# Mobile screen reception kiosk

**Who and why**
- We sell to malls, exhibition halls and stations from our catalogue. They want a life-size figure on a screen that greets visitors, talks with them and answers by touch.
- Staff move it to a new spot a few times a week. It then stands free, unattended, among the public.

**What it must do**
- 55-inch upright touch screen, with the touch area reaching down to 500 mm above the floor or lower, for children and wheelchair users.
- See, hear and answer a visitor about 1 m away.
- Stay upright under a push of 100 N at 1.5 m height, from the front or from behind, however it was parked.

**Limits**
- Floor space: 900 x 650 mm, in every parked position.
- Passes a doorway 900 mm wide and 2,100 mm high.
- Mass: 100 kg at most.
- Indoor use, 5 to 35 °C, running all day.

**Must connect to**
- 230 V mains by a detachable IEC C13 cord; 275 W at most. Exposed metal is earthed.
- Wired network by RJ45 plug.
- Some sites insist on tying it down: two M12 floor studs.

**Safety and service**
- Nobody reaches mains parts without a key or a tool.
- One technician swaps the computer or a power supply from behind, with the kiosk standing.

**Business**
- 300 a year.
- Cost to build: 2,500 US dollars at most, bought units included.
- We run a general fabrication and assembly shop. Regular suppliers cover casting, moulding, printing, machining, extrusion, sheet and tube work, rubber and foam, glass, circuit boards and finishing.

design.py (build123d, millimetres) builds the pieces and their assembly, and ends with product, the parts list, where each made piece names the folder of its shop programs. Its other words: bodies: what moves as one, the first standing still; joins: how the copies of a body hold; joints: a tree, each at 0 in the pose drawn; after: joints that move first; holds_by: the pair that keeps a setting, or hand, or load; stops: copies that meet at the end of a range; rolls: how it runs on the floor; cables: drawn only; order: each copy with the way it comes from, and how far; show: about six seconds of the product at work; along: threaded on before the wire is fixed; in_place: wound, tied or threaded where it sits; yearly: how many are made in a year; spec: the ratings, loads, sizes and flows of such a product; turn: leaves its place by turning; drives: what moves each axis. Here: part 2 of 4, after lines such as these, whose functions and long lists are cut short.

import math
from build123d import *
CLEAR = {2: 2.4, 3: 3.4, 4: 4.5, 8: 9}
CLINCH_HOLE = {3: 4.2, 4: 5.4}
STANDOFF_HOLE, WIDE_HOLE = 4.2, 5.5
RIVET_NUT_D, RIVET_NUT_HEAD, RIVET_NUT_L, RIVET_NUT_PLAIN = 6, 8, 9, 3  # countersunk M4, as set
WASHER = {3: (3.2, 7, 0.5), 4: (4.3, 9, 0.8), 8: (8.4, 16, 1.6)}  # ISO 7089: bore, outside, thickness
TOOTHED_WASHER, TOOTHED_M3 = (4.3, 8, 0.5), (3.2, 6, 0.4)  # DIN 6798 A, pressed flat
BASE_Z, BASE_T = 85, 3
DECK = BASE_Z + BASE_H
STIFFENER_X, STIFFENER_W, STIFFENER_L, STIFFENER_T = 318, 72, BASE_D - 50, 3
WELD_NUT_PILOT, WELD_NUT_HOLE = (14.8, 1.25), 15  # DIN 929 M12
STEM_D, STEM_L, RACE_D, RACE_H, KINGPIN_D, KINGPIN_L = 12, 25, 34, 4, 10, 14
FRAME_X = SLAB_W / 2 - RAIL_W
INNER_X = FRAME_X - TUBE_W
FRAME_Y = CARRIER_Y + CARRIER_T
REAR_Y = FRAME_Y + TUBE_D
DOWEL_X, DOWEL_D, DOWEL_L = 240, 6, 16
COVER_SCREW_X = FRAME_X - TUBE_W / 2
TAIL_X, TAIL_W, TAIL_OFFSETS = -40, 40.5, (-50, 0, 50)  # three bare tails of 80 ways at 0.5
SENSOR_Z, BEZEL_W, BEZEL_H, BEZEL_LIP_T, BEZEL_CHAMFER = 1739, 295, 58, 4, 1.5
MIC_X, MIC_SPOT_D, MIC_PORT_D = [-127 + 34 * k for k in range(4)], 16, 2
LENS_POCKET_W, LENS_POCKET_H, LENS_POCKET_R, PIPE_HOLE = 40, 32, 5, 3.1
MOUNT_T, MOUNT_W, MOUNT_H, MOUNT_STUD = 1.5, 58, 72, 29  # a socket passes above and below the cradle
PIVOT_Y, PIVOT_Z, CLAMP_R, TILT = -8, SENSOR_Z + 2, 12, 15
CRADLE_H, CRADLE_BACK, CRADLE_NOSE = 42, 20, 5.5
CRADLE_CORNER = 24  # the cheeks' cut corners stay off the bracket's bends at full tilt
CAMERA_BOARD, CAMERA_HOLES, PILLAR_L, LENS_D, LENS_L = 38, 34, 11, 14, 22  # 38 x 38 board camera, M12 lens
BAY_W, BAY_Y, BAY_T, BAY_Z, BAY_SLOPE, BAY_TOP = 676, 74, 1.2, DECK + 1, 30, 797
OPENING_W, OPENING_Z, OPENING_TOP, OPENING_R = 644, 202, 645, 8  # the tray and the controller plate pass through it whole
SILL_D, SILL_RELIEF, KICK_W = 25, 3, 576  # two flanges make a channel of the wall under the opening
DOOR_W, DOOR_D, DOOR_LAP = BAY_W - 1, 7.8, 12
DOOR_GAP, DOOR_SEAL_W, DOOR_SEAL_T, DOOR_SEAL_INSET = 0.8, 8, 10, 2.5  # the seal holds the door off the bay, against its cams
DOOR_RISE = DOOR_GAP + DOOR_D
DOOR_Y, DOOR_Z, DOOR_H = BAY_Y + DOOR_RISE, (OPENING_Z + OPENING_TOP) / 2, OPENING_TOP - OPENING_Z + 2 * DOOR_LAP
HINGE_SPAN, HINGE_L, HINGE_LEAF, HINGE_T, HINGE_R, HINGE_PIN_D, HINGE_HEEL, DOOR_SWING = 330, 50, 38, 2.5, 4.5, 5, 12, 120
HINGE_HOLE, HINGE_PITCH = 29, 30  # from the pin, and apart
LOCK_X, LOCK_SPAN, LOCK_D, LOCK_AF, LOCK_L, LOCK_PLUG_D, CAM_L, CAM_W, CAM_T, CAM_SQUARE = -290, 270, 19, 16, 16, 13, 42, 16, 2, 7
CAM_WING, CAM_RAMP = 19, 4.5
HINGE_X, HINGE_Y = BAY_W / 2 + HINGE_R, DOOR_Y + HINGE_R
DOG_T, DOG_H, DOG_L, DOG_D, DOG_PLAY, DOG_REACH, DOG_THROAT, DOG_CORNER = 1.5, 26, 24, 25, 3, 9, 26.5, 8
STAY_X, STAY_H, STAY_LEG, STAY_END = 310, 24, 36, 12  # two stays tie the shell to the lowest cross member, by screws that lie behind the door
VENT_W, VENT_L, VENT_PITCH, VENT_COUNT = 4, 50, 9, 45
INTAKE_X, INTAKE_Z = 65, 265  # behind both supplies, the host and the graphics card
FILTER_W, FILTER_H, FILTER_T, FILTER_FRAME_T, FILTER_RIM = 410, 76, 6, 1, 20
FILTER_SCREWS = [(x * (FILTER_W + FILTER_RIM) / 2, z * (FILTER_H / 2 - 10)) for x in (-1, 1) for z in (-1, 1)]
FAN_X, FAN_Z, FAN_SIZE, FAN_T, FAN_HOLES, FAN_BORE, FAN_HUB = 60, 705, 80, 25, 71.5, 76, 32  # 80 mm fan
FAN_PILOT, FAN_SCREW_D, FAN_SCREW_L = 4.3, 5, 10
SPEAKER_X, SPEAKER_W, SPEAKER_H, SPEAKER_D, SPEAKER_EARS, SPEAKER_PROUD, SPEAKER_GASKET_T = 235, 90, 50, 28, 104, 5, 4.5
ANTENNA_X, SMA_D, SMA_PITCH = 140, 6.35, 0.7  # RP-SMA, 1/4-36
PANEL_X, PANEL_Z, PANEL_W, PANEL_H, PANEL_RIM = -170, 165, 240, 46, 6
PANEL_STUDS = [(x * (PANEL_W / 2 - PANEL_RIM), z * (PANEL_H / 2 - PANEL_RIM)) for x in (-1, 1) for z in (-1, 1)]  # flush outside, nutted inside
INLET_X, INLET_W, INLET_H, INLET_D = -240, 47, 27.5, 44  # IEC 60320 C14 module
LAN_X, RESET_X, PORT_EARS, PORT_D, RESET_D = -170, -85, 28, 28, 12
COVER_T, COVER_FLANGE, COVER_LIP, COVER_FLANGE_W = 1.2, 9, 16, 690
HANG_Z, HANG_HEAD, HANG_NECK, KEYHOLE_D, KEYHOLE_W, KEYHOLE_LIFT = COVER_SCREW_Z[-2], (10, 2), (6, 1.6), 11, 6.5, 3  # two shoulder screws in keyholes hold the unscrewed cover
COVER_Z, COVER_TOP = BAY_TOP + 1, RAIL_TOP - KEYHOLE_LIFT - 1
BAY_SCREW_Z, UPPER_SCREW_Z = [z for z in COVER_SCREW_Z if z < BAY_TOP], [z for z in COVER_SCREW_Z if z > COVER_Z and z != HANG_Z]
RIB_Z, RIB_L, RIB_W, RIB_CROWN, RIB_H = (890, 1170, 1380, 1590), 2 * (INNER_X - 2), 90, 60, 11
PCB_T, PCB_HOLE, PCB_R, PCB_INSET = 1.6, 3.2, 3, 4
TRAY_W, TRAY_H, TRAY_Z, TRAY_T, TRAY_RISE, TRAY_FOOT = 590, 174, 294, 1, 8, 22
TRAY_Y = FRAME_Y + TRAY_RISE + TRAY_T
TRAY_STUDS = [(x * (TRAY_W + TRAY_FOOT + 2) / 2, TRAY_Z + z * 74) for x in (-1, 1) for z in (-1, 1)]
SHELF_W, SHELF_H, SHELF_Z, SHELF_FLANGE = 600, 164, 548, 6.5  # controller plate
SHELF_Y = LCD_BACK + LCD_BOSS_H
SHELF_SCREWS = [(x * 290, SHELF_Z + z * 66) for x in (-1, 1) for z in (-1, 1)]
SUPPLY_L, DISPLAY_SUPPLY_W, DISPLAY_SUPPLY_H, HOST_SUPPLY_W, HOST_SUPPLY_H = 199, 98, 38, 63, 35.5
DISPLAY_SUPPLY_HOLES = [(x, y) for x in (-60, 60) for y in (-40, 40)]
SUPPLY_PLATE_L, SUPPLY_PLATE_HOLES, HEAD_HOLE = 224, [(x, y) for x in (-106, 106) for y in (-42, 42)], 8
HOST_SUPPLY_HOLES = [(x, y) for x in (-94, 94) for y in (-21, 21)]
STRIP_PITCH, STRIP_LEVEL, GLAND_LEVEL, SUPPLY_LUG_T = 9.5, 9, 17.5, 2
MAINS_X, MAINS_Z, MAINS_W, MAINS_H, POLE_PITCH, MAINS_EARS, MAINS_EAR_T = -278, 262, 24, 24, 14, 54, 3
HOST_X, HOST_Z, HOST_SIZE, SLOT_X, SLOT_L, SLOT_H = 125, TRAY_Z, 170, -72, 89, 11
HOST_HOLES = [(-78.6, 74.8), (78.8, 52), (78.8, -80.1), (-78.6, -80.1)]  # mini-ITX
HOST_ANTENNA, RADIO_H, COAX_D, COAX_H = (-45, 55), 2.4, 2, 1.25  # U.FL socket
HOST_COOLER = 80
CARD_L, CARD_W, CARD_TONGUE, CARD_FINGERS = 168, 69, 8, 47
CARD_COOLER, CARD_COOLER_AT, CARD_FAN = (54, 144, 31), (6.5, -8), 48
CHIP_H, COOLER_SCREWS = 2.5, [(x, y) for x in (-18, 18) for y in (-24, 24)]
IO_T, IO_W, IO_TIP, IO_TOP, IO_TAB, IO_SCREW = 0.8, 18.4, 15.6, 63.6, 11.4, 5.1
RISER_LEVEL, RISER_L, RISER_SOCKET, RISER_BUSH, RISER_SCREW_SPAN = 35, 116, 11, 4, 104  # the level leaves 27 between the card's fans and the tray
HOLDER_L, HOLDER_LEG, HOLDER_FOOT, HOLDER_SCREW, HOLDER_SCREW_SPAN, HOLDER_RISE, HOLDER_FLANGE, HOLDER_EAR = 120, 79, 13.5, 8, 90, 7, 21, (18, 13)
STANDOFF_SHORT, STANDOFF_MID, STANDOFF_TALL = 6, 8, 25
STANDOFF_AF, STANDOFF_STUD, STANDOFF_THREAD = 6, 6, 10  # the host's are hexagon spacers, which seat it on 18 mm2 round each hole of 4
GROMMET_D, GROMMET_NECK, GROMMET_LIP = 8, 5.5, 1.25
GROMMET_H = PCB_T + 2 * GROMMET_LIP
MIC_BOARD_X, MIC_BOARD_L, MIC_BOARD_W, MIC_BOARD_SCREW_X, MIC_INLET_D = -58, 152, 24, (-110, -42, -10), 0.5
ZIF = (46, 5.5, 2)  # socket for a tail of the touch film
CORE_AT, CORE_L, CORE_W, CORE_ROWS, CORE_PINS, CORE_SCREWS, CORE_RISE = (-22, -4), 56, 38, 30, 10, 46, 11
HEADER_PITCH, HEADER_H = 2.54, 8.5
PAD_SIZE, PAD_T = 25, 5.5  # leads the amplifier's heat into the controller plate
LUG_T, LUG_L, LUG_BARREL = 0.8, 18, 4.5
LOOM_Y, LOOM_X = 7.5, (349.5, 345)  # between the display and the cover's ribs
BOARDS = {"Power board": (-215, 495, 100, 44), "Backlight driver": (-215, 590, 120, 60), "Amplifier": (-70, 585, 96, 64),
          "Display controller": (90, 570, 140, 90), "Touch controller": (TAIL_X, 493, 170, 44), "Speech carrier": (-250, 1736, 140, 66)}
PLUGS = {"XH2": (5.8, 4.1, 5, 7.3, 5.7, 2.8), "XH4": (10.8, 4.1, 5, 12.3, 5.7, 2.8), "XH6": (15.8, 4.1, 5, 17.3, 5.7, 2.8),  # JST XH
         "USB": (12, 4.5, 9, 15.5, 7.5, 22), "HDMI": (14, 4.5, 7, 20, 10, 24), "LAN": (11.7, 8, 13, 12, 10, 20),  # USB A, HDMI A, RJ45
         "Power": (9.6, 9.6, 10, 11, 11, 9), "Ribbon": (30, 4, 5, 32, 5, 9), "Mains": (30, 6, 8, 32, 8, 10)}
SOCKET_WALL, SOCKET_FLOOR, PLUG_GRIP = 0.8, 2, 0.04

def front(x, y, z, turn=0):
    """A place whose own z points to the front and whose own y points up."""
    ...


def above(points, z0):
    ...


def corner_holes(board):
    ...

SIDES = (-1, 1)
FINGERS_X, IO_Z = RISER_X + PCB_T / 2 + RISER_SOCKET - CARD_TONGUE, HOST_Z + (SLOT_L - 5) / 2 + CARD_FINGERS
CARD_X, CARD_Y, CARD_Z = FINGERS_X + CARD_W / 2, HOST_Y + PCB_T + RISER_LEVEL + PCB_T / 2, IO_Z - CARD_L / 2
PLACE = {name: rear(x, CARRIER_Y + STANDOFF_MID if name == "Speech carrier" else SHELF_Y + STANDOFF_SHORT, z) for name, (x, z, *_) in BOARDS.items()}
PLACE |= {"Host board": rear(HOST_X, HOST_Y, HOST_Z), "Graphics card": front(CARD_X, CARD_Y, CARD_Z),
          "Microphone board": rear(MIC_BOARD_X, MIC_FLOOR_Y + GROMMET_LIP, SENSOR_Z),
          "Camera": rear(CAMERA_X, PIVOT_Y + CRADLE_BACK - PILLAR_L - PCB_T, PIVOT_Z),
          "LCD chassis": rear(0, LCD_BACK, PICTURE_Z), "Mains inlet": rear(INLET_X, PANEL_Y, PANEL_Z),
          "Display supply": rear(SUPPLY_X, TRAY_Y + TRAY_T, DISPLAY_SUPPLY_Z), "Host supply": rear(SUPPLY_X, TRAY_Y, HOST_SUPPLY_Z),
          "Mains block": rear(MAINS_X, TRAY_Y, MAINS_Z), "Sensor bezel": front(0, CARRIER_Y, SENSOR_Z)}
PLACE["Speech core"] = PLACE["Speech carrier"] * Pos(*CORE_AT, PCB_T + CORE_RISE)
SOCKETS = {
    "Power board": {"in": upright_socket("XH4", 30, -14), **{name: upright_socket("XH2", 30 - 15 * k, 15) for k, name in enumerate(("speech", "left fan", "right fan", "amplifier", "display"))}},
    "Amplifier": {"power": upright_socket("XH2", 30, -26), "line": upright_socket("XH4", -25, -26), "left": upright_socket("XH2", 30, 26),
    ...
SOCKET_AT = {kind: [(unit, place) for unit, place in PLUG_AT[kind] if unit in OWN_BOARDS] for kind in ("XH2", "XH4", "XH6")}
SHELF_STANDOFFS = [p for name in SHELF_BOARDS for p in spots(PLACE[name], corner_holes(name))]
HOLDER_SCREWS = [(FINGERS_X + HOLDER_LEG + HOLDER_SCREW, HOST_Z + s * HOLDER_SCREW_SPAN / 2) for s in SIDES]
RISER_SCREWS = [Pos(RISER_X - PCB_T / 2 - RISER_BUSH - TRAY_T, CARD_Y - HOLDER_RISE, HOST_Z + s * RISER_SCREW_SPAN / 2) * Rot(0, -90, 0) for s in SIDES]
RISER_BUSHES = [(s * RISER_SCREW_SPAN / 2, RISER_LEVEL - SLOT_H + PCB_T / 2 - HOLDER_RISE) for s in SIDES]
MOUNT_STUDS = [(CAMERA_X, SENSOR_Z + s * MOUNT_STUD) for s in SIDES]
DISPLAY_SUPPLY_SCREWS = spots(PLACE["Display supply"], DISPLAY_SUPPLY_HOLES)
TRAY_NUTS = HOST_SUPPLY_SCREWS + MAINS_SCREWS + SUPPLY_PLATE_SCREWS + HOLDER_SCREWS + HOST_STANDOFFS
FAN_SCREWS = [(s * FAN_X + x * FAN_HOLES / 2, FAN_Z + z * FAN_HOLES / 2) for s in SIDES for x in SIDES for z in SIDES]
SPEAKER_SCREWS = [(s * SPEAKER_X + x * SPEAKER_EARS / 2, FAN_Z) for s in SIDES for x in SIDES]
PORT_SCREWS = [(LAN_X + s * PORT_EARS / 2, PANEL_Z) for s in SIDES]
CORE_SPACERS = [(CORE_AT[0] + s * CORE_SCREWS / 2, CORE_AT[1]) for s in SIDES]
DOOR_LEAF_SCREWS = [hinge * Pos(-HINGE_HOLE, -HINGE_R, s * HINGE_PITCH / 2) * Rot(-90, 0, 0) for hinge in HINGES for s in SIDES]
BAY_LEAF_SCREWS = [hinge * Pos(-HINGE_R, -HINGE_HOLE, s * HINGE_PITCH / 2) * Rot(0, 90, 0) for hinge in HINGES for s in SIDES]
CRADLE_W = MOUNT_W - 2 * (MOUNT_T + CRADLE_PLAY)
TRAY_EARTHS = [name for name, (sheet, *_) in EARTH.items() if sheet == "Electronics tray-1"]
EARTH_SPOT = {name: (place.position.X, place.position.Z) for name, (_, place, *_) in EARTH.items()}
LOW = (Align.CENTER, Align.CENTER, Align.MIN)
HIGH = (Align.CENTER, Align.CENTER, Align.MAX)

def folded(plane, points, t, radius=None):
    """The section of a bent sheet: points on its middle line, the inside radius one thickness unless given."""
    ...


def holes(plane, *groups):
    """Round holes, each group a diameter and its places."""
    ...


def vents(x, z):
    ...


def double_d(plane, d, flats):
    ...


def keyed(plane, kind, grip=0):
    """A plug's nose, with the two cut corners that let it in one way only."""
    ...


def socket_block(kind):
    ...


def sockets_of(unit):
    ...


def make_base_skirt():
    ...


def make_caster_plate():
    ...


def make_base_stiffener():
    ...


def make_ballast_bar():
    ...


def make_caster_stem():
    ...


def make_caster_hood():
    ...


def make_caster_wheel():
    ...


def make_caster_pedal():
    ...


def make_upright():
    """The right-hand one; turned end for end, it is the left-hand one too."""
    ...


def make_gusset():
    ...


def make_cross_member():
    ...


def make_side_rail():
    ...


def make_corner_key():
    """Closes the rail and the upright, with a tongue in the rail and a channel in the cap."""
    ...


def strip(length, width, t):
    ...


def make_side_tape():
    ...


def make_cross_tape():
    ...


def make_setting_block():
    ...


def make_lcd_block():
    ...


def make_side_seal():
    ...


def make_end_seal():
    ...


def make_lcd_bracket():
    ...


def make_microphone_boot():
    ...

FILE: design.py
def make_camera_bracket():
    """Its origin is on the tilt axis."""
    x, web, tip = (MOUNT_W - MOUNT_T) / 2, FRAME_Y + MOUNT_T / 2 - PIVOT_Y, CLAMP_R + 7
    centre = sum(z for _, z in MOUNT_STUDS) / 2 - PIVOT_Z
    play = math.degrees((CLEAR[3] - 3) / 2 / CLAMP_R)
    with BuildPart() as bracket:
        extrude(folded(Plane.XY.offset(centre), [(-x, tip), (-x, web), (x, web), (x, tip)], MOUNT_T), amount=MOUNT_H / 2, both=True)
        with BuildSketch(Plane.XZ):
            with Locations((0, SENSOR_Z - PIVOT_Z)):
                RectangleRounded(LENS_POCKET_W - 6, LENS_POCKET_H, LENS_POCKET_R)
            with Locations(*[(0, z - PIVOT_Z) for _, z in MOUNT_STUDS]):
                SlotCenterToCenter(3, CLEAR[3])
        extrude(amount=MOUNT_W, mode=Mode.SUBTRACT)
        with BuildSketch(Plane.YZ):
            Circle(3.2 / 2)
            with BuildLine(mode=Mode.PRIVATE) as swing:
                CenterArc((0, 0), CLAMP_R, play, TILT - 2 * play)
            SlotArc(swing.edge(), CLEAR[3])
            with Locations(*[(tip, centre + s * MOUNT_H / 2) for s in SIDES]):
                Rectangle(16, 16, rotation=45)
        extrude(amount=MOUNT_W, both=True, mode=Mode.SUBTRACT)
    return bracket.part


def make_camera_cradle():
    """Its origin is on the tilt axis."""
    x, web = (CRADLE_W - MOUNT_T) / 2, CRADLE_BACK + MOUNT_T / 2
    with BuildPart() as cradle:
        extrude(folded(Plane.XY, [(-x, -CRADLE_NOSE), (-x, web), (x, web), (x, -CRADLE_NOSE)], MOUNT_T), amount=CRADLE_H / 2, both=True)
        with BuildSketch(Plane.XZ):
            with GridLocations(CAMERA_HOLES, CAMERA_HOLES, 2, 2):
                Circle(CLEAR[2] / 2)
        extrude(amount=-CRADLE_W, mode=Mode.SUBTRACT)
        with BuildSketch(Plane.YZ):
            with Locations((0, 0), (CLAMP_R, 0)):
                Circle(CLINCH_HOLE[3] / 2)
            with Locations(*[(-CRADLE_NOSE, s * CRADLE_H / 2) for s in SIDES]):
                Rectangle(CRADLE_CORNER, CRADLE_CORNER, rotation=45)
        extrude(amount=CRADLE_W, both=True, mode=Mode.SUBTRACT)
    return cradle.part


def make_camera():
    with BuildPart() as camera:
        Box(CAMERA_BOARD, CAMERA_BOARD, PCB_T, align=LOW)
        Box(16, 16, 6, align=HIGH)
        Cylinder(6, LENS_L - 6, align=HIGH)
        with Locations((0, 0, -LENS_L)):
            Cylinder(LENS_D / 2, 6, align=LOW)
            Cone(5, 3, 1, align=LOW, mode=Mode.SUBTRACT)
        with Locations((0, 0, PCB_T)):
            Box(9, 9, 1, align=LOW)
            with GridLocations(CAMERA_HOLES, CAMERA_HOLES, 2, 2):
                Cylinder(1.9, PILLAR_L, align=LOW)
                Cylinder(1, PILLAR_L, align=LOW, mode=Mode.SUBTRACT)
        add(sockets_of("Camera"))
    return camera.part


# ---------------------------------------------------------------- rear
def make_bay_shell():
    """Its origin is on the outside of its back, level with the deck."""
    t, z0, slope = BAY_T, DECK, math.radians(BAY_SLOPE)
    x, edge, wall, foot = (BAY_W - t) / 2, FRAME_X - 0.5, -t / 2, REAR_Y + t / 2 - BAY_Y
    lip = (foot + t / 2, BAY_TOP - t - z0)
    knee = lip[1] - (wall - lip[0]) * math.tan(slope)
    flat_top = knee - 1.5 * t * math.tan((math.pi / 2 - slope) / 2)
    sill_w = OPENING_W - 2 * (OPENING_R + SILL_RELIEF)
    with BuildPart() as shell:
        hat = [(-edge, foot), (-x, foot), (-x, wall), (x, wall), (x, foot), (edge, foot)]
        extrude(folded(Plane.XY.offset(BAY_Z - z0), hat, t), amount=BAY_TOP - BAY_Z, dir=(0, 0, 1))
        with BuildSketch(Plane.YZ):  # the sides follow the sloping top
            Polygon((1, flat_top), (1, BAY_TOP), (foot + 1.5 * t, BAY_TOP), (foot + 1.5 * t, BAY_TOP - z0), (-2 * t, knee + 1.5 * t), (-2 * t, flat_top), align=None)
        extrude(amount=FRAME_X, both=True, mode=Mode.SUBTRACT)
        extrude(folded(Plane.YZ, [(wall, flat_top - 10), (wall, knee), lip], t), amount=BAY_W / 2 - 2 * t, both=True)
        with BuildSketch(Plane.XZ.offset(-1)):
            with Locations((0, OPENING_Z - z0)):
                RectangleRounded(OPENING_W, OPENING_TOP - OPENING_Z, OPENING_R, align=(Align.CENTER, Align.MIN))
                RectangleRounded(sill_w + 2 * SILL_RELIEF, 6 * t, 1)  # room and reliefs for the two flanges
            with Locations((0, BAY_Z - z0)):
                RectangleRounded(KICK_W + 2 * SILL_RELIEF, 6 * t, 1)
        extrude(amount=2 + t, mode=Mode.SUBTRACT)
        for z, way, width in ((OPENING_Z - z0, -1, sill_w), (BAY_Z - z0, 1, KICK_W)):
            extrude(folded(Plane.YZ, [(wall, z + way * 5 * t), (wall, z + way * t / 2), (-SILL_D, z + way * t / 2)], t), amount=width / 2, both=True)
        with BuildSketch(Plane.XZ.offset(-1)):
            with Locations((PANEL_X, PANEL_Z - z0)):
                RectangleRounded(PANEL_W - 4 * PANEL_RIM, PANEL_H - 2 * PANEL_RIM, 4)
            for s in SIDES:
                for k in range(-5, 6):  # fan grille
                    with Locations((s * FAN_X + 6.5 * k, FAN_Z - z0)):
                        SlotOverall(round(2 * math.sqrt((FAN_BORE / 2) ** 2 - (6.5 * k) ** 2)), VENT_W, rotation=90)
                with Locations((s * SPEAKER_X, FAN_Z - z0)):  # speaker grille
                    with GridLocations(6, 0, 13, 1):
                        SlotOverall(SPEAKER_H - 12, 3, rotation=90)
        extrude(amount=2 + t, mode=Mode.SUBTRACT)
        extrude(holes(Plane.XZ, (WIDE_HOLE, above(FAN_SCREWS, z0)), (STANDOFF_HOLE, above(SPEAKER_SCREWS, z0)), (SMA_D + 0.15, [(ANTENNA_X, FAN_Z - z0)]),
                      (CLEAR[3], [(PANEL_X + x, PANEL_Z + z - z0) for x, z in PANEL_STUDS]), (4, above([EARTH_SPOT["bay"]], z0)),
                      (WIDE_HOLE, [(s * COVER_SCREW_X, z - z0) for s in SIDES for z in BAY_SCREW_Z])), amount=BAY_Y, mode=Mode.SUBTRACT)
        extrude(holes(Plane.YZ.offset(x), (CLINCH_HOLE[4], [(p.position.Y - BAY_Y, p.position.Z - z0) for p in BAY_LEAF_SCREWS])), amount=t, both=True, mode=Mode.SUBTRACT)
    return shell.part


def make_rear_door():
    """Hinged at one side and locked at the other, where the keys serve as its handles. Its origin is in the middle of its outer face."""
    t = BAY_T
    x, z, face = (DOOR_W - t) / 2, (DOOR_H - t) / 2, -t / 2
    with BuildPart() as door:
        extrude(folded(Plane.XY, [(-x, -DOOR_D), (-x, face), (x, face), (x, -DOOR_D)], t), amount=DOOR_H / 2 - 2 * t, both=True)
        extrude(folded(Plane.YZ, [(-DOOR_D, -z), (face, -z), (face, z), (-DOOR_D, z)], t), amount=DOOR_W / 2 - 2 * t, both=True)
        for s in SIDES:
            extrude(double_d(Plane(front(LOCK_X, 0, s * LOCK_SPAN / 2, 90)), LOCK_D + 0.2, LOCK_AF + 0.2), amount=t, mode=Mode.SUBTRACT)
        extrude(vents(INTAKE_X, INTAKE_Z - DOOR_Z), amount=t, mode=Mode.SUBTRACT)
        extrude(holes(Plane.XZ, (STANDOFF_HOLE, [(INTAKE_X + x, INTAKE_Z + z - DOOR_Z) for x, z in FILTER_SCREWS]), (4, above([EARTH_SPOT["door"]], DOOR_Z)),
                      (CLINCH_HOLE[4], [(p.position.X, p.position.Z - DOOR_Z) for p in DOOR_LEAF_SCREWS])), amount=t, mode=Mode.SUBTRACT)
    return door.part


def make_door_dog():
    """A channel whose two legs are hooks, with their throats round the hinge pins. Its origin is on the door, at the end under the hooks."""
    t, z, toe = DOG_T, (DOG_H - DOG_T) / 2, DOG_PLAY + DOG_REACH
    pin = Vector(HINGE_X - OPENING_W / 2 + DOG_PLAY, HINGE_R + BAY_T)
    root, tip = ((x, pin.Y - math.sqrt(DOG_THROAT ** 2 - (pin.X - x) ** 2)) for x in (0, toe))
    with BuildPart() as dog:
        extrude(folded(Plane.YZ, [(root[1], -z), (-t / 2, -z), (-t / 2, z), (root[1], z)], t), amount=DOG_L, dir=(-1, 0, 0))
        with BuildSketch(Plane.XY.offset(z), Plane.XY.offset(-z)):
            with BuildLine():
                Polyline(root, (-DOG_L, root[1]), (-DOG_L, DOG_CORNER - DOG_D), (DOG_CORNER - DOG_L, -DOG_D), (toe, -DOG_D), tip)
                RadiusArc(tip, root, DOG_THROAT)
            make_face()
        extrude(amount=t / 2, both=True)
    return dog.part


def make_bay_stay():
    """Its origin is on the cross member, under its screw."""
    mid, side = BAY_T / 2, BAY_W / 2 - 1.5 * BAY_T - STAY_X
    with BuildPart() as stay:
        extrude(folded(Plane.XZ, [(-STAY_END, mid), (side, mid), (side, STAY_LEG)], BAY_T), amount=STAY_H / 2, both=True)
        extrude(holes(Plane.XY, (WIDE_HOLE, [(0, 0)])), amount=BAY_T, mode=Mode.SUBTRACT)
    return stay.part


def make_bay_leaf():
    """The hinge's fixed half: two knuckles, the riveted pin, and a heel that stops the door. Its origin is in the middle of the pin."""
    with BuildPart() as leaf:
        with BuildSketch():
            Circle(HINGE_R)
            with Locations((-HINGE_R, 0)):
                Rectangle(HINGE_T, HINGE_LEAF, align=(Align.MIN, Align.MAX))
            with Locations(Rot(0, 0, -DOOR_SWING) * Pos(0, HINGE_T - HINGE_R)):
                Rectangle(HINGE_HEEL, HINGE_R, align=(Align.MAX, Align.MIN))
        extrude(amount=HINGE_L / 2, both=True)
        Cylinder(1.5 * HINGE_R, HINGE_L / 2 + 0.2, mode=Mode.SUBTRACT)
        Box(2 * HINGE_HEEL, 2 * HINGE_HEEL, HINGE_L / 2 + 0.2, align=(Align.MIN, Align.CENTER, Align.CENTER), mode=Mode.SUBTRACT)
        Cylinder(HINGE_PIN_D / 2, HINGE_L)
        extrude(holes(Plane.YZ, (CLEAR[4], [(-HINGE_HOLE, s * HINGE_PITCH / 2) for s in SIDES])), amount=-HINGE_R, mode=Mode.SUBTRACT)
    return leaf.part


def make_door_leaf():
    """The hinge's moving half, with the middle knuckle."""
    with BuildPart() as leaf:
        with BuildSketch():
            Circle(HINGE_R)
            with Locations((0, -HINGE_R)):
                Rectangle(HINGE_LEAF, HINGE_T, align=(Align.MAX, Align.MIN))
            Circle(HINGE_PIN_D / 2 + 0.05, mode=Mode.SUBTRACT)
        extrude(amount=HINGE_L / 2, both=True)
        with Locations(*[(0, 0, s * HINGE_L / 2) for s in SIDES]):
            Cylinder(1.5 * HINGE_R, HINGE_L / 2, mode=Mode.SUBTRACT)
        extrude(holes(Plane.XZ, (CLEAR[4], [(-HINGE_HOLE, s * HINGE_PITCH / 2) for s in SIDES])), amount=HINGE_R, mode=Mode.SUBTRACT)
    return leaf.part


def make_door_seal():
    width, height = DOOR_W - 2 * DOOR_SEAL_INSET, DOOR_H - 2 * DOOR_SEAL_INSET
    with BuildPart() as seal:
        with BuildSketch():
            Rectangle(width, height)
            Rectangle(width - 2 * DOOR_SEAL_W, height - 2 * DOOR_SEAL_W, mode=Mode.SUBTRACT)
        extrude(amount=DOOR_SEAL_T)
    return seal.part


def make_speaker_gasket():
    with BuildPart() as gasket:
        with BuildSketch():
            RectangleRounded(SPEAKER_W, SPEAKER_H, 6)
            RectangleRounded(SPEAKER_W - 10, SPEAKER_H - 10, 2, mode=Mode.SUBTRACT)
        extrude(amount=SPEAKER_GASKET_T)
    return gasket.part


def make_filter_pad():
    with BuildPart() as pad:
        with BuildSketch():
            RectangleRounded(FILTER_W + 2 * FILTER_RIM, FILTER_H, 5)
            with Locations(*FILTER_SCREWS):
                Circle(3, mode=Mode.SUBTRACT)  # it hangs on the standoffs
        extrude(amount=FILTER_T)
    return pad.part


def make_filter_frame():
    with BuildPart() as frame:
        with BuildSketch():
            RectangleRounded(FILTER_W + 2 * FILTER_RIM, FILTER_H, 5)
            with GridLocations(102, 0, 4, 1):
                RectangleRounded(96, VENT_L + 4, 4, mode=Mode.SUBTRACT)
            with Locations(*FILTER_SCREWS):
                Circle(CLEAR[3] / 2, mode=Mode.SUBTRACT)
        extrude(amount=FILTER_FRAME_T)
    return frame.part


def make_connector_plate():
    with BuildPart() as plate:
        with BuildSketch():
            RectangleRounded(PANEL_W, PANEL_H, 4)
            for x, size in ((INLET_X, (INLET_W, INLET_H)), (LAN_X, (16, 14))):
                with Locations((x - PANEL_X, 0)):
                    Rectangle(*size, mode=Mode.SUBTRACT)
        extrude(amount=BAY_T)
        extrude(holes(Plane.XY, (3, PANEL_STUDS), (CLEAR[3], [(x - PANEL_X, 0) for x, _ in PORT_SCREWS]), (RESET_D + 0.2, [(RESET_X - PANEL_X, 0)]),
                      (4, [(EARTH_SPOT["plate"][0] - PANEL_X, EARTH_SPOT["plate"][1] - PANEL_Z)])), amount=BAY_T, mode=Mode.SUBTRACT)
    return plate.part

def make_upper_cover():
    """Its origin is on its inner face, in the middle of its lower edge, which is turned out as a lip for the fingers."""
    t, height = COVER_T, COVER_TOP - COVER_Z
    with BuildPart() as cover:
        with BuildSketch(Plane.XZ):
            with Locations((0, height / 2)):
                RectangleRounded(2 * FRAME_X - 1, height, 2)
            with Locations((0, 0), (0, height)):  # room and reliefs for the two flanges
                RectangleRounded(COVER_FLANGE_W + 4 * t, 6 * t, 1, mode=Mode.SUBTRACT)
            with Locations(*[(s * COVER_SCREW_X, HANG_Z - COVER_Z - KEYHOLE_LIFT) for s in SIDES]):
                Circle(KEYHOLE_D / 2, mode=Mode.SUBTRACT)
                with Locations((0, KEYHOLE_LIFT / 2)):
                    SlotCenterToCenter(KEYHOLE_LIFT, KEYHOLE_W, rotation=90, mode=Mode.SUBTRACT)
        extrude(amount=-t)
        extrude(folded(Plane.YZ, [(COVER_LIP, t / 2), (t / 2, t / 2), (t / 2, height - t / 2), (t - COVER_FLANGE, height - t / 2)], t), amount=COVER_FLANGE_W / 2, both=True)
        extrude(holes(Plane.XZ, (WIDE_HOLE, [(s * COVER_SCREW_X, z - COVER_Z) for s in SIDES for z in UPPER_SCREW_Z]),
                      (4, above([EARTH_SPOT["cover"]], COVER_Z))), amount=-t, mode=Mode.SUBTRACT)
    return cover.part


def make_cover_rib():
    foot, crown, z = -COVER_T / 2, COVER_T / 2 - RIB_H, RIB_CROWN / 2
    with BuildPart() as rib:
        extrude(folded(Plane.YZ, [(foot, -RIB_W / 2), (foot, -z), (crown, -z), (crown, z), (foot, z), (foot, RIB_W / 2)], COVER_T), amount=RIB_L / 2, both=True)
    return rib.part


def make_lock_housing():
    with BuildPart() as housing:
        Cylinder(11, 2.5, align=LOW)
        chamfer(housing.edges().group_by(Axis.Z)[-1], 1.2)
        extrude(double_d(Plane.XY, LOCK_D, LOCK_AF), amount=-LOCK_L)
        Cylinder(LOCK_PLUG_D / 2 + 0.05, 2 * LOCK_L, mode=Mode.SUBTRACT)
        Cylinder(LOCK_PLUG_D / 2 + 1.1, 2.5, align=LOW, mode=Mode.SUBTRACT)
    return housing.part


def make_lock_plug():
    with BuildPart() as plug:
        Cylinder(LOCK_PLUG_D / 2 + 1, 2.5, align=LOW)
        Cylinder(LOCK_PLUG_D / 2, LOCK_L + 0.1, align=HIGH)
        Box(CAM_SQUARE, CAM_SQUARE, LOCK_L + CAM_T, align=HIGH)
        Box(1.8, 8, 12, mode=Mode.SUBTRACT)  # keyway
        with Locations((0, 0, -LOCK_L - CAM_T)):
            Cylinder(2, 9, align=LOW, mode=Mode.SUBTRACT)
    return plug.part


def make_lock_cam():
    """Cranked, so that its tip bears on the inside of the bay; the wing on its leading edge, a ramp of 14 degrees, draws the door onto its seal."""
    root, tip = -LOCK_L - 0.1 - CAM_T / 2, -DOOR_RISE - BAY_T - CAM_T / 2
    with BuildPart() as cam:
        extrude(folded(Plane.YZ, [(-CAM_W / 2, root), (14, root), (23, tip), (CAM_L, tip)], CAM_T), amount=CAM_W / 2, both=True)
        Box(CAM_SQUARE, CAM_SQUARE, 4 * LOCK_L, mode=Mode.SUBTRACT)
        fillet(cam.edges().filter_by(Axis.Z).filter_by(lambda e: abs(e.center().X) > CAM_SQUARE and e.center().Y < 0), 3)
        extrude(folded(Plane.XZ.offset(-CAM_L), [(0, tip), (CAM_W / 2 + 1, tip), (CAM_W / 2 + CAM_WING, tip - CAM_RAMP)], CAM_T), amount=17, dir=(0, -1, 0))
        Cylinder(CAM_L, 4 * LOCK_L, mode=Mode.INTERSECT)
    return cam.part


def make_fan_frame():
    with BuildPart() as frame:
        with BuildSketch():
            RectangleRounded(FAN_SIZE, FAN_SIZE, 4)
            Circle(FAN_BORE / 2, mode=Mode.SUBTRACT)
            with GridLocations(FAN_HOLES, FAN_HOLES, 2, 2):
                Circle(FAN_PILOT / 2, mode=Mode.SUBTRACT)
        extrude(amount=FAN_T)
        with BuildSketch():
            Circle(FAN_HUB / 2)
            Rectangle(FAN_SIZE - 2, 3)
            Rectangle(3, FAN_SIZE - 2)
        extrude(amount=3)
        Cylinder(FAN_HUB / 2 - 3, FAN_T - 5, align=LOW)  # stator
    return frame.part


def make_fan_rotor():
    with BuildPart() as rotor:
        with Locations((0, 0, 4)):
            Cylinder(FAN_HUB / 2, FAN_T - 5, align=LOW)
        with PolarLocations(FAN_HUB / 2 + 9.5, 7):
            with Locations(Pos(0, 0, FAN_T / 2 + 1.5) * Rot(45, 0, 0)):
                Box(22, 20, 1.2)
        with Locations((0, 0, 4)):
            Cylinder(FAN_HUB / 2 - 2.9, FAN_T - 9, align=LOW, mode=Mode.SUBTRACT)
    return rotor.part


def make_speaker():
    """A closed box with an oval cone on its underside and two ears for rubber mounts."""
    with BuildPart() as box:
        with BuildSketch(Plane.XY.offset(-SPEAKER_PROUD)):
            RectangleRounded(SPEAKER_W, SPEAKER_H, 6)
        extrude(amount=SPEAKER_D)
        fillet(box.edges().group_by(Axis.Z)[-1], 3)
        with BuildSketch(Plane.XY.offset(-SPEAKER_PROUD)):
            SlotOverall(SPEAKER_W - 12, SPEAKER_H - 10)
        extrude(amount=7, taper=55, mode=Mode.SUBTRACT)
        with BuildSketch():
            SlotCenterToCenter(SPEAKER_EARS, 14)
            Rectangle(SPEAKER_W - 4, 14, mode=Mode.SUBTRACT)
            with GridLocations(SPEAKER_EARS, 0, 2, 1):
                Circle(GROMMET_NECK / 2, mode=Mode.SUBTRACT)
        extrude(amount=PCB_T)
    return box.part


def make_mains_inlet():
    with BuildPart() as inlet:
        Box(INLET_W + 3, INLET_H + 3, 2.5, align=LOW)
        Box(INLET_W - 0.2, INLET_H - 0.2, INLET_D, align=HIGH)
        for s in SIDES:
            with BuildSketch(Plane.YZ):  # snap barbs behind the plate
                Polygon((s * (INLET_H / 2 - 0.1), -BAY_T), (s * (INLET_H / 2 + 0.5), -BAY_T), (s * (INLET_H / 2 - 0.1), -BAY_T - 5), align=None)
            extrude(amount=6, both=True)
        with BuildSketch(Plane.XY.offset(2.5)) as mouth:
            with Locations((13, 0)):
                Rectangle(16.3, 24.3)
            chamfer(mouth.vertices().group_by(Axis.X)[-1], 4)
        extrude(amount=-17, mode=Mode.SUBTRACT)
        with Locations((11, -7, -15), (11, 7, -15), (15, 0, -15)):
            Box(4, 2, 13, align=LOW)
        with Locations((-2, 0, 2.5)):
            Box(8, 22, 1, align=LOW)  # fuse drawer
        with Locations(Pos(-15, 0, 2.5) * Rot(10, 0, 0)):
            Box(11, 18, 6)  # two-pole rocker
        extrude(keyed(Plane(SOCKETS["Mains inlet"]["out"][1]), "Mains"), amount=-PLUGS["Mains"][2], mode=Mode.SUBTRACT)
    return inlet.part


def make_network_port():
    """A moulded socket that is screwed behind the connector plate, with its lead at the back."""
    with BuildPart() as port:
        with BuildSketch():
            RectangleRounded(21, 19, 2)
        extrude(amount=-PORT_D)
        with BuildSketch():
            SlotCenterToCenter(PORT_EARS, 9)
        extrude(amount=-7)
        extrude(holes(Plane.XY, (3, [(s * PORT_EARS / 2, 0) for s in SIDES])), amount=-7, mode=Mode.SUBTRACT)
        extrude(keyed(Plane.XY, "LAN"), amount=-PLUGS["LAN"][2], mode=Mode.SUBTRACT)
    return port.part


def make_reset_button():
    with BuildPart() as button:
        Cylinder(7, 1.5, align=LOW)
        Cylinder(4.5, 3, align=LOW)
        Cylinder(RESET_D / 2, 12, align=HIGH)
        Cylinder(5, 18, align=HIGH)
    return button.part


def make_antenna_socket():
    with BuildPart() as socket:
        Cylinder(SMA_D / 2, 11, align=LOW)
        with BuildSketch():
            RegularPolygon(4, 6, major_radius=False)
        extrude(amount=-2)
        Cylinder(1.8, 9, align=HIGH)
    return socket.part


def make_antenna():
    with BuildPart() as antenna:
        Cylinder(5, 20, align=LOW)
        with Locations((0, 0, 20)):
            Sphere(5.5)
        with Locations(Pos(0, 0, 20) * Rot(-90, 0, 0)):
            Cone(4.8, 3.5, 88, align=LOW)
        fillet(antenna.edges().group_by(Axis.Y)[-1], 2.5)
        Cylinder(SMA_D / 2, 7, align=LOW, mode=Mode.SUBTRACT)
    return antenna.part


# ---------------------------------------------------------------- electronics
def make_electronics_tray():
    """Its origin is under its feet, in its middle."""
    foot, deck, x = TRAY_T / 2, TRAY_RISE + TRAY_T / 2, TRAY_W / 2
    with BuildPart() as tray:
        extrude(folded(Plane.XY, [(-x - TRAY_FOOT, foot), (-x, foot), (-x, deck), (x, deck), (x, foot), (x + TRAY_FOOT, foot)], TRAY_T), amount=TRAY_H / 2, both=True)
        extrude(folded(Plane.YZ, [(deck - 6, -TRAY_H / 2 - 2), (deck, -TRAY_H / 2 - 2), (deck, TRAY_H / 2 + 2), (deck - 6, TRAY_H / 2 + 2)], TRAY_T), amount=x - 14, both=True)
        extrude(holes(Plane.XZ, (WIDE_HOLE, above(TRAY_STUDS, TRAY_Z)),
                      (HEAD_HOLE, above(DISPLAY_SUPPLY_SCREWS, TRAY_Z)), (CLINCH_HOLE[3], above(TRAY_NUTS, TRAY_Z)),
                      (4, above([EARTH_SPOT[name] for name in TRAY_EARTHS], TRAY_Z))), amount=-2 * TRAY_RISE, mode=Mode.SUBTRACT)
    return tray.part


def make_supply_plate():
    """Lets the display supply, whose threads are in its underside, come off through the door."""
    with BuildPart() as plate:
        with BuildSketch():
            RectangleRounded(SUPPLY_PLATE_L, DISPLAY_SUPPLY_W, 4)
        extrude(amount=TRAY_T)
        extrude(holes(Plane.XY, (CLEAR[3], DISPLAY_SUPPLY_HOLES + SUPPLY_PLATE_HOLES)), amount=TRAY_T, mode=Mode.SUBTRACT)
    return plate.part


def make_controller_plate():
    face, z = TRAY_T / 2, (SHELF_H - TRAY_T) / 2
    with BuildPart() as plate:
        extrude(folded(Plane.YZ, [(TRAY_T - SHELF_FLANGE, -z), (face, -z), (face, z), (TRAY_T - SHELF_FLANGE, z)], TRAY_T), amount=SHELF_W / 2, both=True)
        extrude(holes(Plane.XZ, (CLEAR[4], above(SHELF_SCREWS, SHELF_Z)), (STANDOFF_HOLE, above(SHELF_STANDOFFS, SHELF_Z))), amount=-TRAY_T, mode=Mode.SUBTRACT)
    return plate.part


def make_thermal_pad():
    return strip(PAD_SIZE, PAD_SIZE, PAD_T)


def circuit_board(length, width, screws, d=PCB_HOLE, chips=(), cans=(), sockets=()):
    """A board with its screw holes; a bought one has its chips (x, y, length, width, height), capacitors (x, y, diameter, height) and sockets too."""
    with BuildPart() as board:
        with BuildSketch():
            RectangleRounded(length, width, PCB_R)
            with Locations(*screws):
                Circle(d / 2, mode=Mode.SUBTRACT)
        extrude(amount=PCB_T)
        for x, y, *size in chips:
            with Locations((x, y, PCB_T)):
                Box(*size, align=LOW)
        for x, y, diameter, height in cans:
            with Locations((x, y, PCB_T)):
                Cylinder(diameter / 2, height, align=LOW)
        if sockets:
            add(sockets)
    return board.part


def make_power_board():
    return circuit_board(*BOARDS["Power board"][2:], corner_holes("Power board"))


def make_amplifier():
    return circuit_board(*BOARDS["Amplifier"][2:], corner_holes("Amplifier"))


def make_speech_carrier():
    return circuit_board(*BOARDS["Speech carrier"][2:], corner_holes("Speech carrier") + CORE_SPACERS)


def make_microphone_board():
    with BuildPart() as board:
        add(circuit_board(MIC_BOARD_L, MIC_BOARD_W, [(MIC_BOARD_X - x, 0) for x in MIC_BOARD_SCREW_X], GROMMET_NECK))
        extrude(holes(Plane.XY, (MIC_INLET_D, [(MIC_BOARD_X - x, 0) for x in MIC_X])), amount=PCB_T, mode=Mode.SUBTRACT)
    return board.part


def make_backlight_driver():
    return circuit_board(*BOARDS["Backlight driver"][2:], corner_holes("Backlight driver"), sockets=sockets_of("Backlight driver"),
                         chips=[(14, -4, 17, 17, 10), (-14, -4, 17, 17, 10), (-38, 4, 10, 6, 2), (14, -21, 10, 9, 4), (-14, -21, 10, 9, 4)],
                         cans=[(42, 0, 10, 12), (42, 13, 10, 12), (24, 17, 8, 12), (-24, 17, 8, 12)])


def make_display_controller():
    fins = [(4 * k, 0, 1.5, 30, 10) for k in range(-3, 4)]
    return circuit_board(*BOARDS["Display controller"][2:], corner_holes("Display controller"), sockets=sockets_of("Display controller"),
                         chips=[(0, 0, 30, 30, 4), *fins, (-34, 0, 12, 20, 1.2), (32, -26, 8, 8, 4), (30, 24, 6, 5, 2), (-54, 14, 11, 4.5, 3.5)],
                         cans=[(42, -14, 6.3, 7), (32, -12, 6.3, 7), (46, 20, 6.3, 7)])


def make_touch_controller():
    return circuit_board(*BOARDS["Touch controller"][2:], corner_holes("Touch controller"), sockets=sockets_of("Touch controller"),
                         chips=[*[(x, ZIF[1] / 2 - BOARDS["Touch controller"][3] / 2, *ZIF) for x in TAIL_OFFSETS], *[(x, -3, 12, 12, 1.4) for x in TAIL_OFFSETS], (-25, 10, 9, 9, 1), (18, 14, 5, 3.2, 1.2)])


def make_host_board():
    chokes = [(48, 9 * k, 7, 7, 5) for k in range(-1, 4)]
    with BuildPart() as host:
        add(circuit_board(HOST_SIZE, HOST_SIZE, HOST_HOLES, 4, sockets=sockets_of("Host board"),
                          chips=[*chokes, (0, 0, 45, 45, 4), (*HOST_ANTENNA, 22, 16, RADIO_H), (SLOT_X, 0, 7.5, SLOT_L, SLOT_H), (0, -48, 72, 6, 5), (-54, 37, 22, 5, 4), (40, 60, 9, 9, 1)],
                          cans=[(*HOST_ANTENNA, COAX_D, RADIO_H + COAX_H), (66, 24, 20, 4), *[(57, y, 6.3, 8) for y in (-8, 0, 8)]]))
        with Locations((SLOT_X, 0, PCB_T + SLOT_H)):
            Box(PCB_T - PLUG_GRIP, SLOT_L - 5, 8, align=HIGH, mode=Mode.SUBTRACT)
    return host.part


def finned_cooler(length, width, height, fan, fans=1):
    """A finned sink with fans let into its top; it has twice as many fins as are drawn"""
    with BuildPart() as cooler:
        Box(length, width, height, align=LOW)
        with Locations((0, 0, 4)):
            with GridLocations(4, 0, int(length / 4) - 1, 1):
                Box(2.8, width, height, align=LOW, mode=Mode.SUBTRACT)
        with Locations((0, 0, height / 2)):
            with GridLocations(0, width / fans, 1, fans):
                Cylinder(fan / 2 + 1.5, height / 2, align=LOW)
                with Locations((0, 0, 1)):
                    Cylinder(fan / 2, height, align=LOW, mode=Mode.SUBTRACT)
                Cylinder(fan / 5, height / 2 - 1, align=LOW)
                with PolarLocations(fan / 3, 9):
                    Box(fan / 3.3, 1, height / 2 - 2, rotation=(0, 0, 20), align=LOW)
    return cooler.part


def make_host_cooler():
    return finned_cooler(HOST_COOLER, HOST_COOLER, 26, 66)


def make_graphics_cooler():
    """The card's own two-slot cooler: 0.14 m2 of fins and 6 l/s of air, about 0.35 K/W. Its origin is on the chip."""
    with BuildPart() as cooler:
        with Locations(CARD_COOLER_AT):
            add(finned_cooler(*CARD_COOLER, CARD_FAN, 2))
        extrude(holes(Plane.XY, (5, COOLER_SCREWS)), amount=-CHIP_H)
        extrude(holes(Plane.XY, (2, COOLER_SCREWS)), amount=CHIP_H, both=True, mode=Mode.SUBTRACT)
    return cooler.part


def make_host_memory():
    with BuildPart() as memory:
        Box(69.6, 28, 1.2, align=LOW)  # SO-DIMM
        with GridLocations(15, 0, 4, 1):
            Box(10, 12, 2.2, align=LOW)
    return memory.part


def make_host_drive():
    with BuildPart() as drive:
        Box(22, 78, 0.8, align=LOW)  # M.2 2280
        with GridLocations(0, 22, 1, 3):
            Box(14, 17, 2, align=LOW)
    return drive.part


def make_riser_card():
    """Stands in the host's slot and takes the graphics card at a right angle, away from the processor; its origin is at the slot's mouth."""
    level, reach = RISER_LEVEL - SLOT_H, PCB_T / 2 + RISER_SOCKET
    with BuildPart() as riser:
        with Locations((0, 0, -CARD_TONGUE)):
            Box(PCB_T, SLOT_L - 5, CARD_TONGUE + 2, align=LOW)
        with Locations((0, 0, 2)):
            Box(PCB_T, RISER_L, level + 3, align=LOW)
        with Locations((0, 0, level)):
            Box(reach, SLOT_L, 7.5, align=(Align.MAX, Align.CENTER, Align.CENTER))
        with Locations((-reach, 0, level)):
            Box(CARD_TONGUE, SLOT_L - 5, PCB_T - PLUG_GRIP, align=(Align.MIN, Align.CENTER, Align.CENTER), mode=Mode.SUBTRACT)
        extrude(holes(Plane.YZ, (6, RISER_BUSHES)), amount=PCB_T / 2 + RISER_BUSH)
        extrude(holes(Plane.YZ, (3, RISER_BUSHES)), amount=PCB_T + RISER_BUSH, both=True, mode=Mode.SUBTRACT)
    return riser.part


def make_graphics_card():
    """Seen from the chip's side with the bracket to the left, the fingers point down."""
    foot, io = -CARD_W / 2, CARD_L / 2
    with BuildPart() as card:
        with BuildSketch():
            with Locations((CARD_TONGUE / 2, 0)):
                Rectangle(CARD_W - CARD_TONGUE, CARD_L)
            with Locations((foot, io - CARD_FINGERS)):
                Rectangle(CARD_TONGUE, SLOT_L - 5, align=(Align.MIN, Align.MAX))
            with Locations(*COOLER_SCREWS):
                Circle(CLEAR[2] / 2, mode=Mode.SUBTRACT)
        extrude(amount=PCB_T)
        with Locations((0, 0, PCB_T)):
            Box(29, 29, CHIP_H, align=LOW)
        with Locations((foot - IO_TIP, io, HOLDER_RISE)):
            Box(IO_TIP + IO_TOP, IO_T, IO_W, align=(Align.MIN, Align.MAX, Align.CENTER))
        with Locations((foot + IO_TOP, io - IO_T, HOLDER_RISE)):
            Box(IO_T, IO_TAB + IO_T, IO_W, align=(Align.MIN, Align.MIN, Align.CENTER))
        extrude(holes(Plane.YZ.offset(foot + IO_TOP), (CLEAR[4], [(io + IO_SCREW, HOLDER_RISE)])), amount=IO_T, mode=Mode.SUBTRACT)
        add(sockets_of("Graphics card"))
        extrude(keyed(Plane(SOCKETS["Graphics card"]["video"][1]), "HDMI"), amount=-IO_T, mode=Mode.SUBTRACT)
    return card.part


def make_card_holder():
    """Carries the riser and the card's bracket, so that both go into the host as one. Its origin is on the tray, at the foot of the card's fingers."""
    t, (ear_w, ear_h) = TRAY_T, HOLDER_EAR
    screw_y, tab_z = CARD_Y - HOLDER_RISE - TRAY_Y, IO_Z - HOST_Z
    left, back = RISER_SCREWS[0].position.X - FINGERS_X + t / 2, CARD_Y + HOLDER_RISE - TRAY_Y
    with BuildPart() as holder:
        extrude(folded(Plane.XY, [(left, back - HOLDER_FLANGE), (left, back), (HOLDER_LEG, back), (HOLDER_LEG, t / 2), (HOLDER_LEG + HOLDER_FOOT, t / 2)], t), amount=HOLDER_L / 2, both=True)
        with BuildSketch(Plane.XZ.offset(t / 2 - back)):
            with Locations((IO_TOP - 2 * t, 0)):
                Rectangle(ear_w - 2 * t, tab_z + ear_h, align=(Align.MAX, Align.MIN))
        extrude(amount=-t)
        extrude(folded(Plane.XY.offset(tab_z + ear_h), [(IO_TOP - ear_w, back), (IO_TOP - t / 2, back), (IO_TOP - t / 2, back - HOLDER_FLANGE)], t), amount=ear_h - 0.5, dir=(0, 0, -1))
        with BuildSketch(Plane.XZ):  # windows for the air
            with Locations(((left + HOLDER_LEG) / 2, 0)):
                RectangleRounded(HOLDER_LEG - left - 24, HOLDER_L - 36, 6)
        extrude(amount=-back - t, mode=Mode.SUBTRACT)
        with BuildSketch(Plane.YZ.offset(HOLDER_LEG)):
            with Locations((back / 2, 0)):
                RectangleRounded(back - 24, HOLDER_L - 36, 6)
        extrude(amount=t, both=True, mode=Mode.SUBTRACT)
        extrude(holes(Plane.YZ, (CLEAR[3], [(screw_y, s * RISER_SCREW_SPAN / 2) for s in SIDES])), amount=2 * left, mode=Mode.SUBTRACT)
        extrude(holes(Plane.YZ.offset(IO_TOP), (CLINCH_HOLE[3], [(screw_y, tab_z + IO_SCREW)])), amount=-t, mode=Mode.SUBTRACT)
        with BuildSketch(Plane.XZ):
            with Locations(*[(x - FINGERS_X, z - HOST_Z) for x, z in HOLDER_SCREWS]):
                Circle(CLEAR[4] / 2)
        extrude(amount=-t, mode=Mode.SUBTRACT)
    return holder.part


def make_speech_core():
    fins = [(3.5 * k, 0, 1.2, 20, 6) for k in range(-2, 3)]
    with BuildPart() as core:
        add(circuit_board(CORE_L, CORE_W, [(s * CORE_SCREWS / 2, 0) for s in SIDES], chips=[(0, 0, 18, 20, 2.5), *fins, (14, 4, 7, 12, 1), (-14, 4, 7, 12, 1)]))
        with GridLocations(0, CORE_ROWS, 1, 2):
            Box(CORE_PINS * HEADER_PITCH, HEADER_PITCH, CORE_RISE - HEADER_H, align=HIGH)
            with GridLocations(HEADER_PITCH, 0, CORE_PINS, 1):
                Box(0.64, 0.64, CORE_RISE - HEADER_H + 6, align=HIGH)
    return core.part


def make_core_socket():
    with BuildPart() as socket:
        Box(CORE_PINS * HEADER_PITCH, HEADER_PITCH, HEADER_H, align=LOW)
        with Locations((0, 0, HEADER_H)):
            with GridLocations(HEADER_PITCH, 0, CORE_PINS, 1):
                Box(0.64, 0.64 - PLUG_GRIP, 6.5, align=HIGH, mode=Mode.SUBTRACT)
    return socket.part


def make_display_supply():
    """An enclosed supply with a covered strip of seven terminals at one end."""
    with BuildPart() as supply:
        Box(SUPPLY_L, DISPLAY_SUPPLY_W, DISPLAY_SUPPLY_H, align=LOW)
        with Locations((SUPPLY_L / 2, 0, 6)):
            Box(32, DISPLAY_SUPPLY_W - 3, DISPLAY_SUPPLY_H, align=LOW, mode=Mode.SUBTRACT)
        with Locations((SUPPLY_L / 2 - 8, 0, 6)):
            Box(16, 7 * STRIP_PITCH + 2, 12, align=LOW)
            with GridLocations(0, STRIP_PITCH, 1, 7):
                with Locations((0, 0, 9)):
                    Cylinder(2.5, 3, align=LOW, mode=Mode.SUBTRACT)
        with Locations((-8, 0, DISPLAY_SUPPLY_H)):
            with GridLocations(10, 28, 16, 3):
                Box(4, 22, 2, mode=Mode.SUBTRACT)  # vents
        extrude(holes(Plane.XY, (3, DISPLAY_SUPPLY_HOLES)), amount=6, mode=Mode.SUBTRACT)
    return supply.part


def make_host_supply():
    """A potted supply with a lug and a cord grip at each end."""
    with BuildPart() as supply:
        Box(SUPPLY_L - 22, HOST_SUPPLY_W, HOST_SUPPLY_H, align=LOW)
        fillet(supply.edges().filter_by(Axis.X).group_by(Axis.Z)[-1], 4)
        with BuildSketch():
            RectangleRounded(SUPPLY_L, HOST_SUPPLY_W - 4, 3)
            with Locations(*HOST_SUPPLY_HOLES):
                Circle(CLEAR[3] / 2, mode=Mode.SUBTRACT)
        extrude(amount=SUPPLY_LUG_T)
        with Locations(Pos(0, 0, GLAND_LEVEL) * Rot(0, 90, 0)):
            Cylinder(6, SUPPLY_L)
    return supply.part


def make_mains_block():
    """Three covered poles, each with one way in and two ways out."""
    with BuildPart() as block:
        Box(MAINS_W, 3 * POLE_PITCH + 2, MAINS_H, align=LOW)
        with BuildSketch():
            SlotCenterToCenter(MAINS_EARS, 10, rotation=90)
            with GridLocations(0, MAINS_EARS, 1, 2):
                Circle(CLEAR[3] / 2, mode=Mode.SUBTRACT)
        extrude(amount=MAINS_EAR_T)
        with Locations((0, 0, MAINS_H)):
            with GridLocations(12, POLE_PITCH, 2, 3):
                Cylinder(2.5, 4, align=HIGH, mode=Mode.SUBTRACT)
    return block.part


def make_plug(kind):
    depth, *body = PLUGS[kind][2:]
    with BuildPart() as plug:
        with BuildSketch():
            RectangleRounded(*body[:2], body[1] / 4)
        extrude(amount=body[2])
        extrude(keyed(Plane.XY, kind, PLUG_GRIP), amount=-depth)
        chamfer(plug.edges().group_by(Axis.Z)[0], 0.3)
    return plug.part


def make_antenna_plug():
    with BuildPart() as plug:
        Cylinder(COAX_D, 2 * COAX_H, align=LOW)
        with Locations((0, 0, COAX_H)):
            Box(COAX_D, 3 * COAX_D, COAX_H, align=(Align.CENTER, Align.MIN, Align.MIN))
        Cylinder((COAX_D - PLUG_GRIP) / 2, COAX_H, align=LOW, mode=Mode.SUBTRACT)
    return plug.part


def make_earth_lug():
    with BuildPart() as lug:
        with BuildSketch():
            Circle(4)
            Rectangle(9, 3.5, align=(Align.MIN, Align.CENTER))
            Circle(2.15, mode=Mode.SUBTRACT)
        extrude(amount=LUG_T)
        with Locations(Pos(LUG_L, 0, LUG_BARREL / 2 + 0.1) * Rot(0, 90, 0)):
            Cylinder(LUG_BARREL / 2, 10, align=HIGH)
    return lug.part


def make_cable_clip():
    with BuildPart() as clip:
        Box(11, 19, 1.5, align=LOW)
        with BuildSketch(Plane.XZ):
            with Locations((0, (INNER_X - LOOM_X[0]) + (LOOM_X[0] - LOOM_X[1]) / 2)):
                SlotOverall(13, 8, rotation=90)
                SlotOverall(10, 5, rotation=90, mode=Mode.SUBTRACT)
        extrude(amount=2.5, both=True)
    return clip.part


def make_grommet():
    with BuildPart() as grommet:
        Cylinder(GROMMET_NECK / 2, GROMMET_H, align=LOW)
        with Locations((0, 0, 0), (0, 0, GROMMET_H - GROMMET_LIP)):
            Cylinder(GROMMET_D / 2, GROMMET_LIP, align=LOW)
        Cylinder(PCB_HOLE / 2, GROMMET_H, align=LOW, mode=Mode.SUBTRACT)
    return grommet.part


# ---------------------------------------------------------------- standard parts
def make_pan_screw(d, length):
    """ISO 7045, and the fans' self-tapping screw"""
    head, height = {2: (4, 1.6), 3: (5.6, 2.4), 4: (8, 3.1), FAN_SCREW_D: (8, 2)}[d]
    with BuildPart() as screw:
        Cylinder(head / 2, height, align=LOW)
        fillet(screw.edges().group_by(Axis.Z)[-1], height / 2)
        Cylinder(d / 2, length, align=HIGH)
        chamfer(screw.edges().group_by(Axis.Z)[0], d / 10)
        with Locations((0, 0, height)):
            Box(head / 2, d / 5, height, mode=Mode.SUBTRACT)
            Box(d / 5, head / 2, height, mode=Mode.SUBTRACT)
    return screw.part


def make_socket_screw(d, length, head, height, key, crown):
    """ISO 7380 and ISO 4762"""
    with BuildPart() as screw:
        Cylinder(head / 2, height, align=LOW)
        fillet(screw.edges().group_by(Axis.Z)[-1], crown)
        Cylinder(d / 2, length, align=HIGH)
        chamfer(screw.edges().group_by(Axis.Z)[0], d / 10)
        with BuildSketch(Plane.XY.offset(height)):
            RegularPolygon(key / 2, 6, major_radius=False)
        extrude(amount=-0.55 * height, mode=Mode.SUBTRACT)
    return screw.part


def make_shoulder_screw():
    with BuildPart() as screw:
        with Locations((0, 0, HANG_NECK[1])):
            Cylinder(HANG_HEAD[0] / 2, HANG_HEAD[1], align=LOW)
        chamfer(screw.edges().group_by(Axis.Z)[-1], 1)
        Cylinder(HANG_NECK[0] / 2, HANG_NECK[1], align=LOW)
        Cylinder(2, 8, align=HIGH)
        chamfer(screw.edges().group_by(Axis.Z)[0], 0.4)
        with BuildSketch(Plane.XY.offset(HANG_NECK[1] + HANG_HEAD[1])):
            RegularPolygon(1.25, 6, major_radius=False)
        extrude(amount=-1.8, mode=Mode.SUBTRACT)
    return screw.part


def make_nut(d, flats, height):
    with BuildPart() as nut:
        with BuildSketch():
            RegularPolygon(flats / 2, 6, major_radius=False)
            Circle(d / 2, mode=Mode.SUBTRACT)
        extrude(amount=height)
    return nut.part


def make_weld_nut():
    with BuildPart() as nut:
        add(make_nut(STEM_D, 19, 10))
        Cylinder(WELD_NUT_PILOT[0] / 2, WELD_NUT_PILOT[1], align=HIGH)
        Cylinder(STEM_D / 2, WELD_NUT_PILOT[1], align=HIGH, mode=Mode.SUBTRACT)
    return nut.part


def make_rivet_nut():
    """The bulge that forms behind the wall is left off"""
    with BuildPart() as nut:
        Cylinder(RIVET_NUT_D / 2, RIVET_NUT_L, align=HIGH)
        Cone(RIVET_NUT_D / 2, RIVET_NUT_HEAD / 2, (RIVET_NUT_HEAD - RIVET_NUT_D) / 2, align=HIGH)
        Cylinder(2, RIVET_NUT_L, align=HIGH, mode=Mode.SUBTRACT)
        Cylinder(CLEAR[4] / 2, RIVET_NUT_PLAIN, align=HIGH, mode=Mode.SUBTRACT)
    return nut.part


def make_sleeve(bore, outside, length):
    """A washer or a self-clinching standoff."""
    with BuildPart() as sleeve:
        Cylinder(outside / 2, length, align=LOW)
        Cylinder(bore / 2, length, align=LOW, mode=Mode.SUBTRACT)
    return sleeve.part


def make_host_standoff():
    """Its origin is on its shoulder, with the stud below."""
    with BuildPart() as standoff:
        with BuildSketch():
            RegularPolygon(STANDOFF_AF / 2, 6, major_radius=False)
        extrude(amount=STANDOFF_TALL)
        Cylinder(1.5, STANDOFF_STUD, align=HIGH)
        chamfer(standoff.edges().group_by(Axis.Z)[0], 0.3)
        with Locations((0, 0, STANDOFF_TALL)):
            Hole(1.5, STANDOFF_THREAD)
    return standoff.part


def make_clinch_nut(d):
    body, height = {3: (6.3, 1.5), 4: (7.9, 2)}[d]
    with BuildPart() as nut:
        Cylinder(body / 2, height, align=LOW)
        Cylinder(CLINCH_HOLE[d] / 2, 0.9, align=HIGH)
        Cylinder(d / 2, 3 * height, mode=Mode.SUBTRACT)
    return nut.part


def make_pin(d, length):
    """A self-clinching stud or a dowel."""
    with BuildPart() as pin:
        Cylinder(d / 2, length, align=LOW)
        chamfer(pin.edges().group_by(Axis.Z)[-1], d / 10)
    return pin.part


# ---------------------------------------------------------------- assembly
if __name__ == "__main__":
    skirt, stiffener, ballast, upright, gusset, cross_member = make_base_skirt(), make_base_stiffener(), make_ballast_bar(), make_upright(), make_gusset(), make_cross_member()
    stem, hood, wheel, pedal = make_caster_stem(), make_caster_hood(), make_caster_wheel(), make_caster_pedal()
    rail, key, bracket, rib, boot = make_side_rail(), make_corner_key(), make_lcd_bracket(), make_cover_rib(), make_microphone_boot()

    side_tape, cross_tape, block, side_seal, end_seal = make_side_tape(), make_cross_tape(), make_setting_block(), make_side_seal(), make_end_seal()
    fan_frame, fan_rotor, speaker, grommet = make_fan_frame(), make_fan_rotor(), make_speaker(), make_grommet()
    lock_housing, lock_plug, lock_cam = make_lock_housing(), make_lock_plug(), make_lock_cam()
    bay_leaf, door_leaf, lcd_block, shoulder_screw = make_bay_leaf(), make_door_leaf(), make_lcd_block(), make_shoulder_screw()
    dog, stay, host_standoff = make_door_dog(), make_bay_stay(), make_host_standoff()
    core_socket, lug, clip = make_core_socket(), make_earth_lug(), make_cable_clip()
    plug = {kind: make_plug(kind) for kind in PLUGS}
    socket = {kind: socket_block(kind) for kind in SOCKET_AT}
    m2x5, m3x6, m3x8, m4x8, fan_screw = (make_pan_screw(*size) for size in ((2, 5), (3, 6), (3, 8), (4, 8), (FAN_SCREW_D, FAN_SCREW_L)))
    button_m4x10, cap_m8x16 = make_socket_screw(4, 10, 7.6, 2.2, 2.5, 1.8), make_socket_screw(8, 16, 13, 8, 6, 0.8)
    cap_m3x6, cap_m3x8 = (make_socket_screw(3, length, 5.5, 3, 2.5, 0.3) for length in (6, 8))
    nyloc_m3, nyloc_m4, nut_m4, lock_nut, spacer = make_nut(3, 5.5, 4), make_nut(4, 7, 5), make_nut(4, 7, 3.2), make_nut(LOCK_D, 22, 3), make_nut(3, 5, CORE_RISE)
    weld_nut, rivet_nut, toothed_washer, toothed_m3, speaker_gasket = make_weld_nut(), make_rivet_nut(), make_sleeve(*TOOTHED_WASHER), make_sleeve(*TOOTHED_M3), make_speaker_gasket()
    washer = {d: make_sleeve(*size) for d, size in WASHER.items()}
    standoff = {length: make_sleeve(3, STANDOFF_HOLE, length) for length in (STANDOFF_SHORT, STANDOFF_MID)}
    clinch = {d: make_clinch_nut(d) for d in CLINCH_HOLE}
    stud_m3, stud_m4, dowel = make_pin(3, 8), make_pin(4, 12), make_pin(DOWEL_D, DOWEL_L)
    under_deck = DECK - BASE_T - STIFFENER_T
    bezel, host, speech = PLACE["Sensor bezel"], PLACE["Host board"], PLACE["Speech carrier"]
    shelf_screw_y = SHELF_Y + STANDOFF_SHORT + PCB_T

    assembly = Compound(children=[
        Pos(0, 0, BASE_Z) * make_caster_plate(),  # Caster plate-1
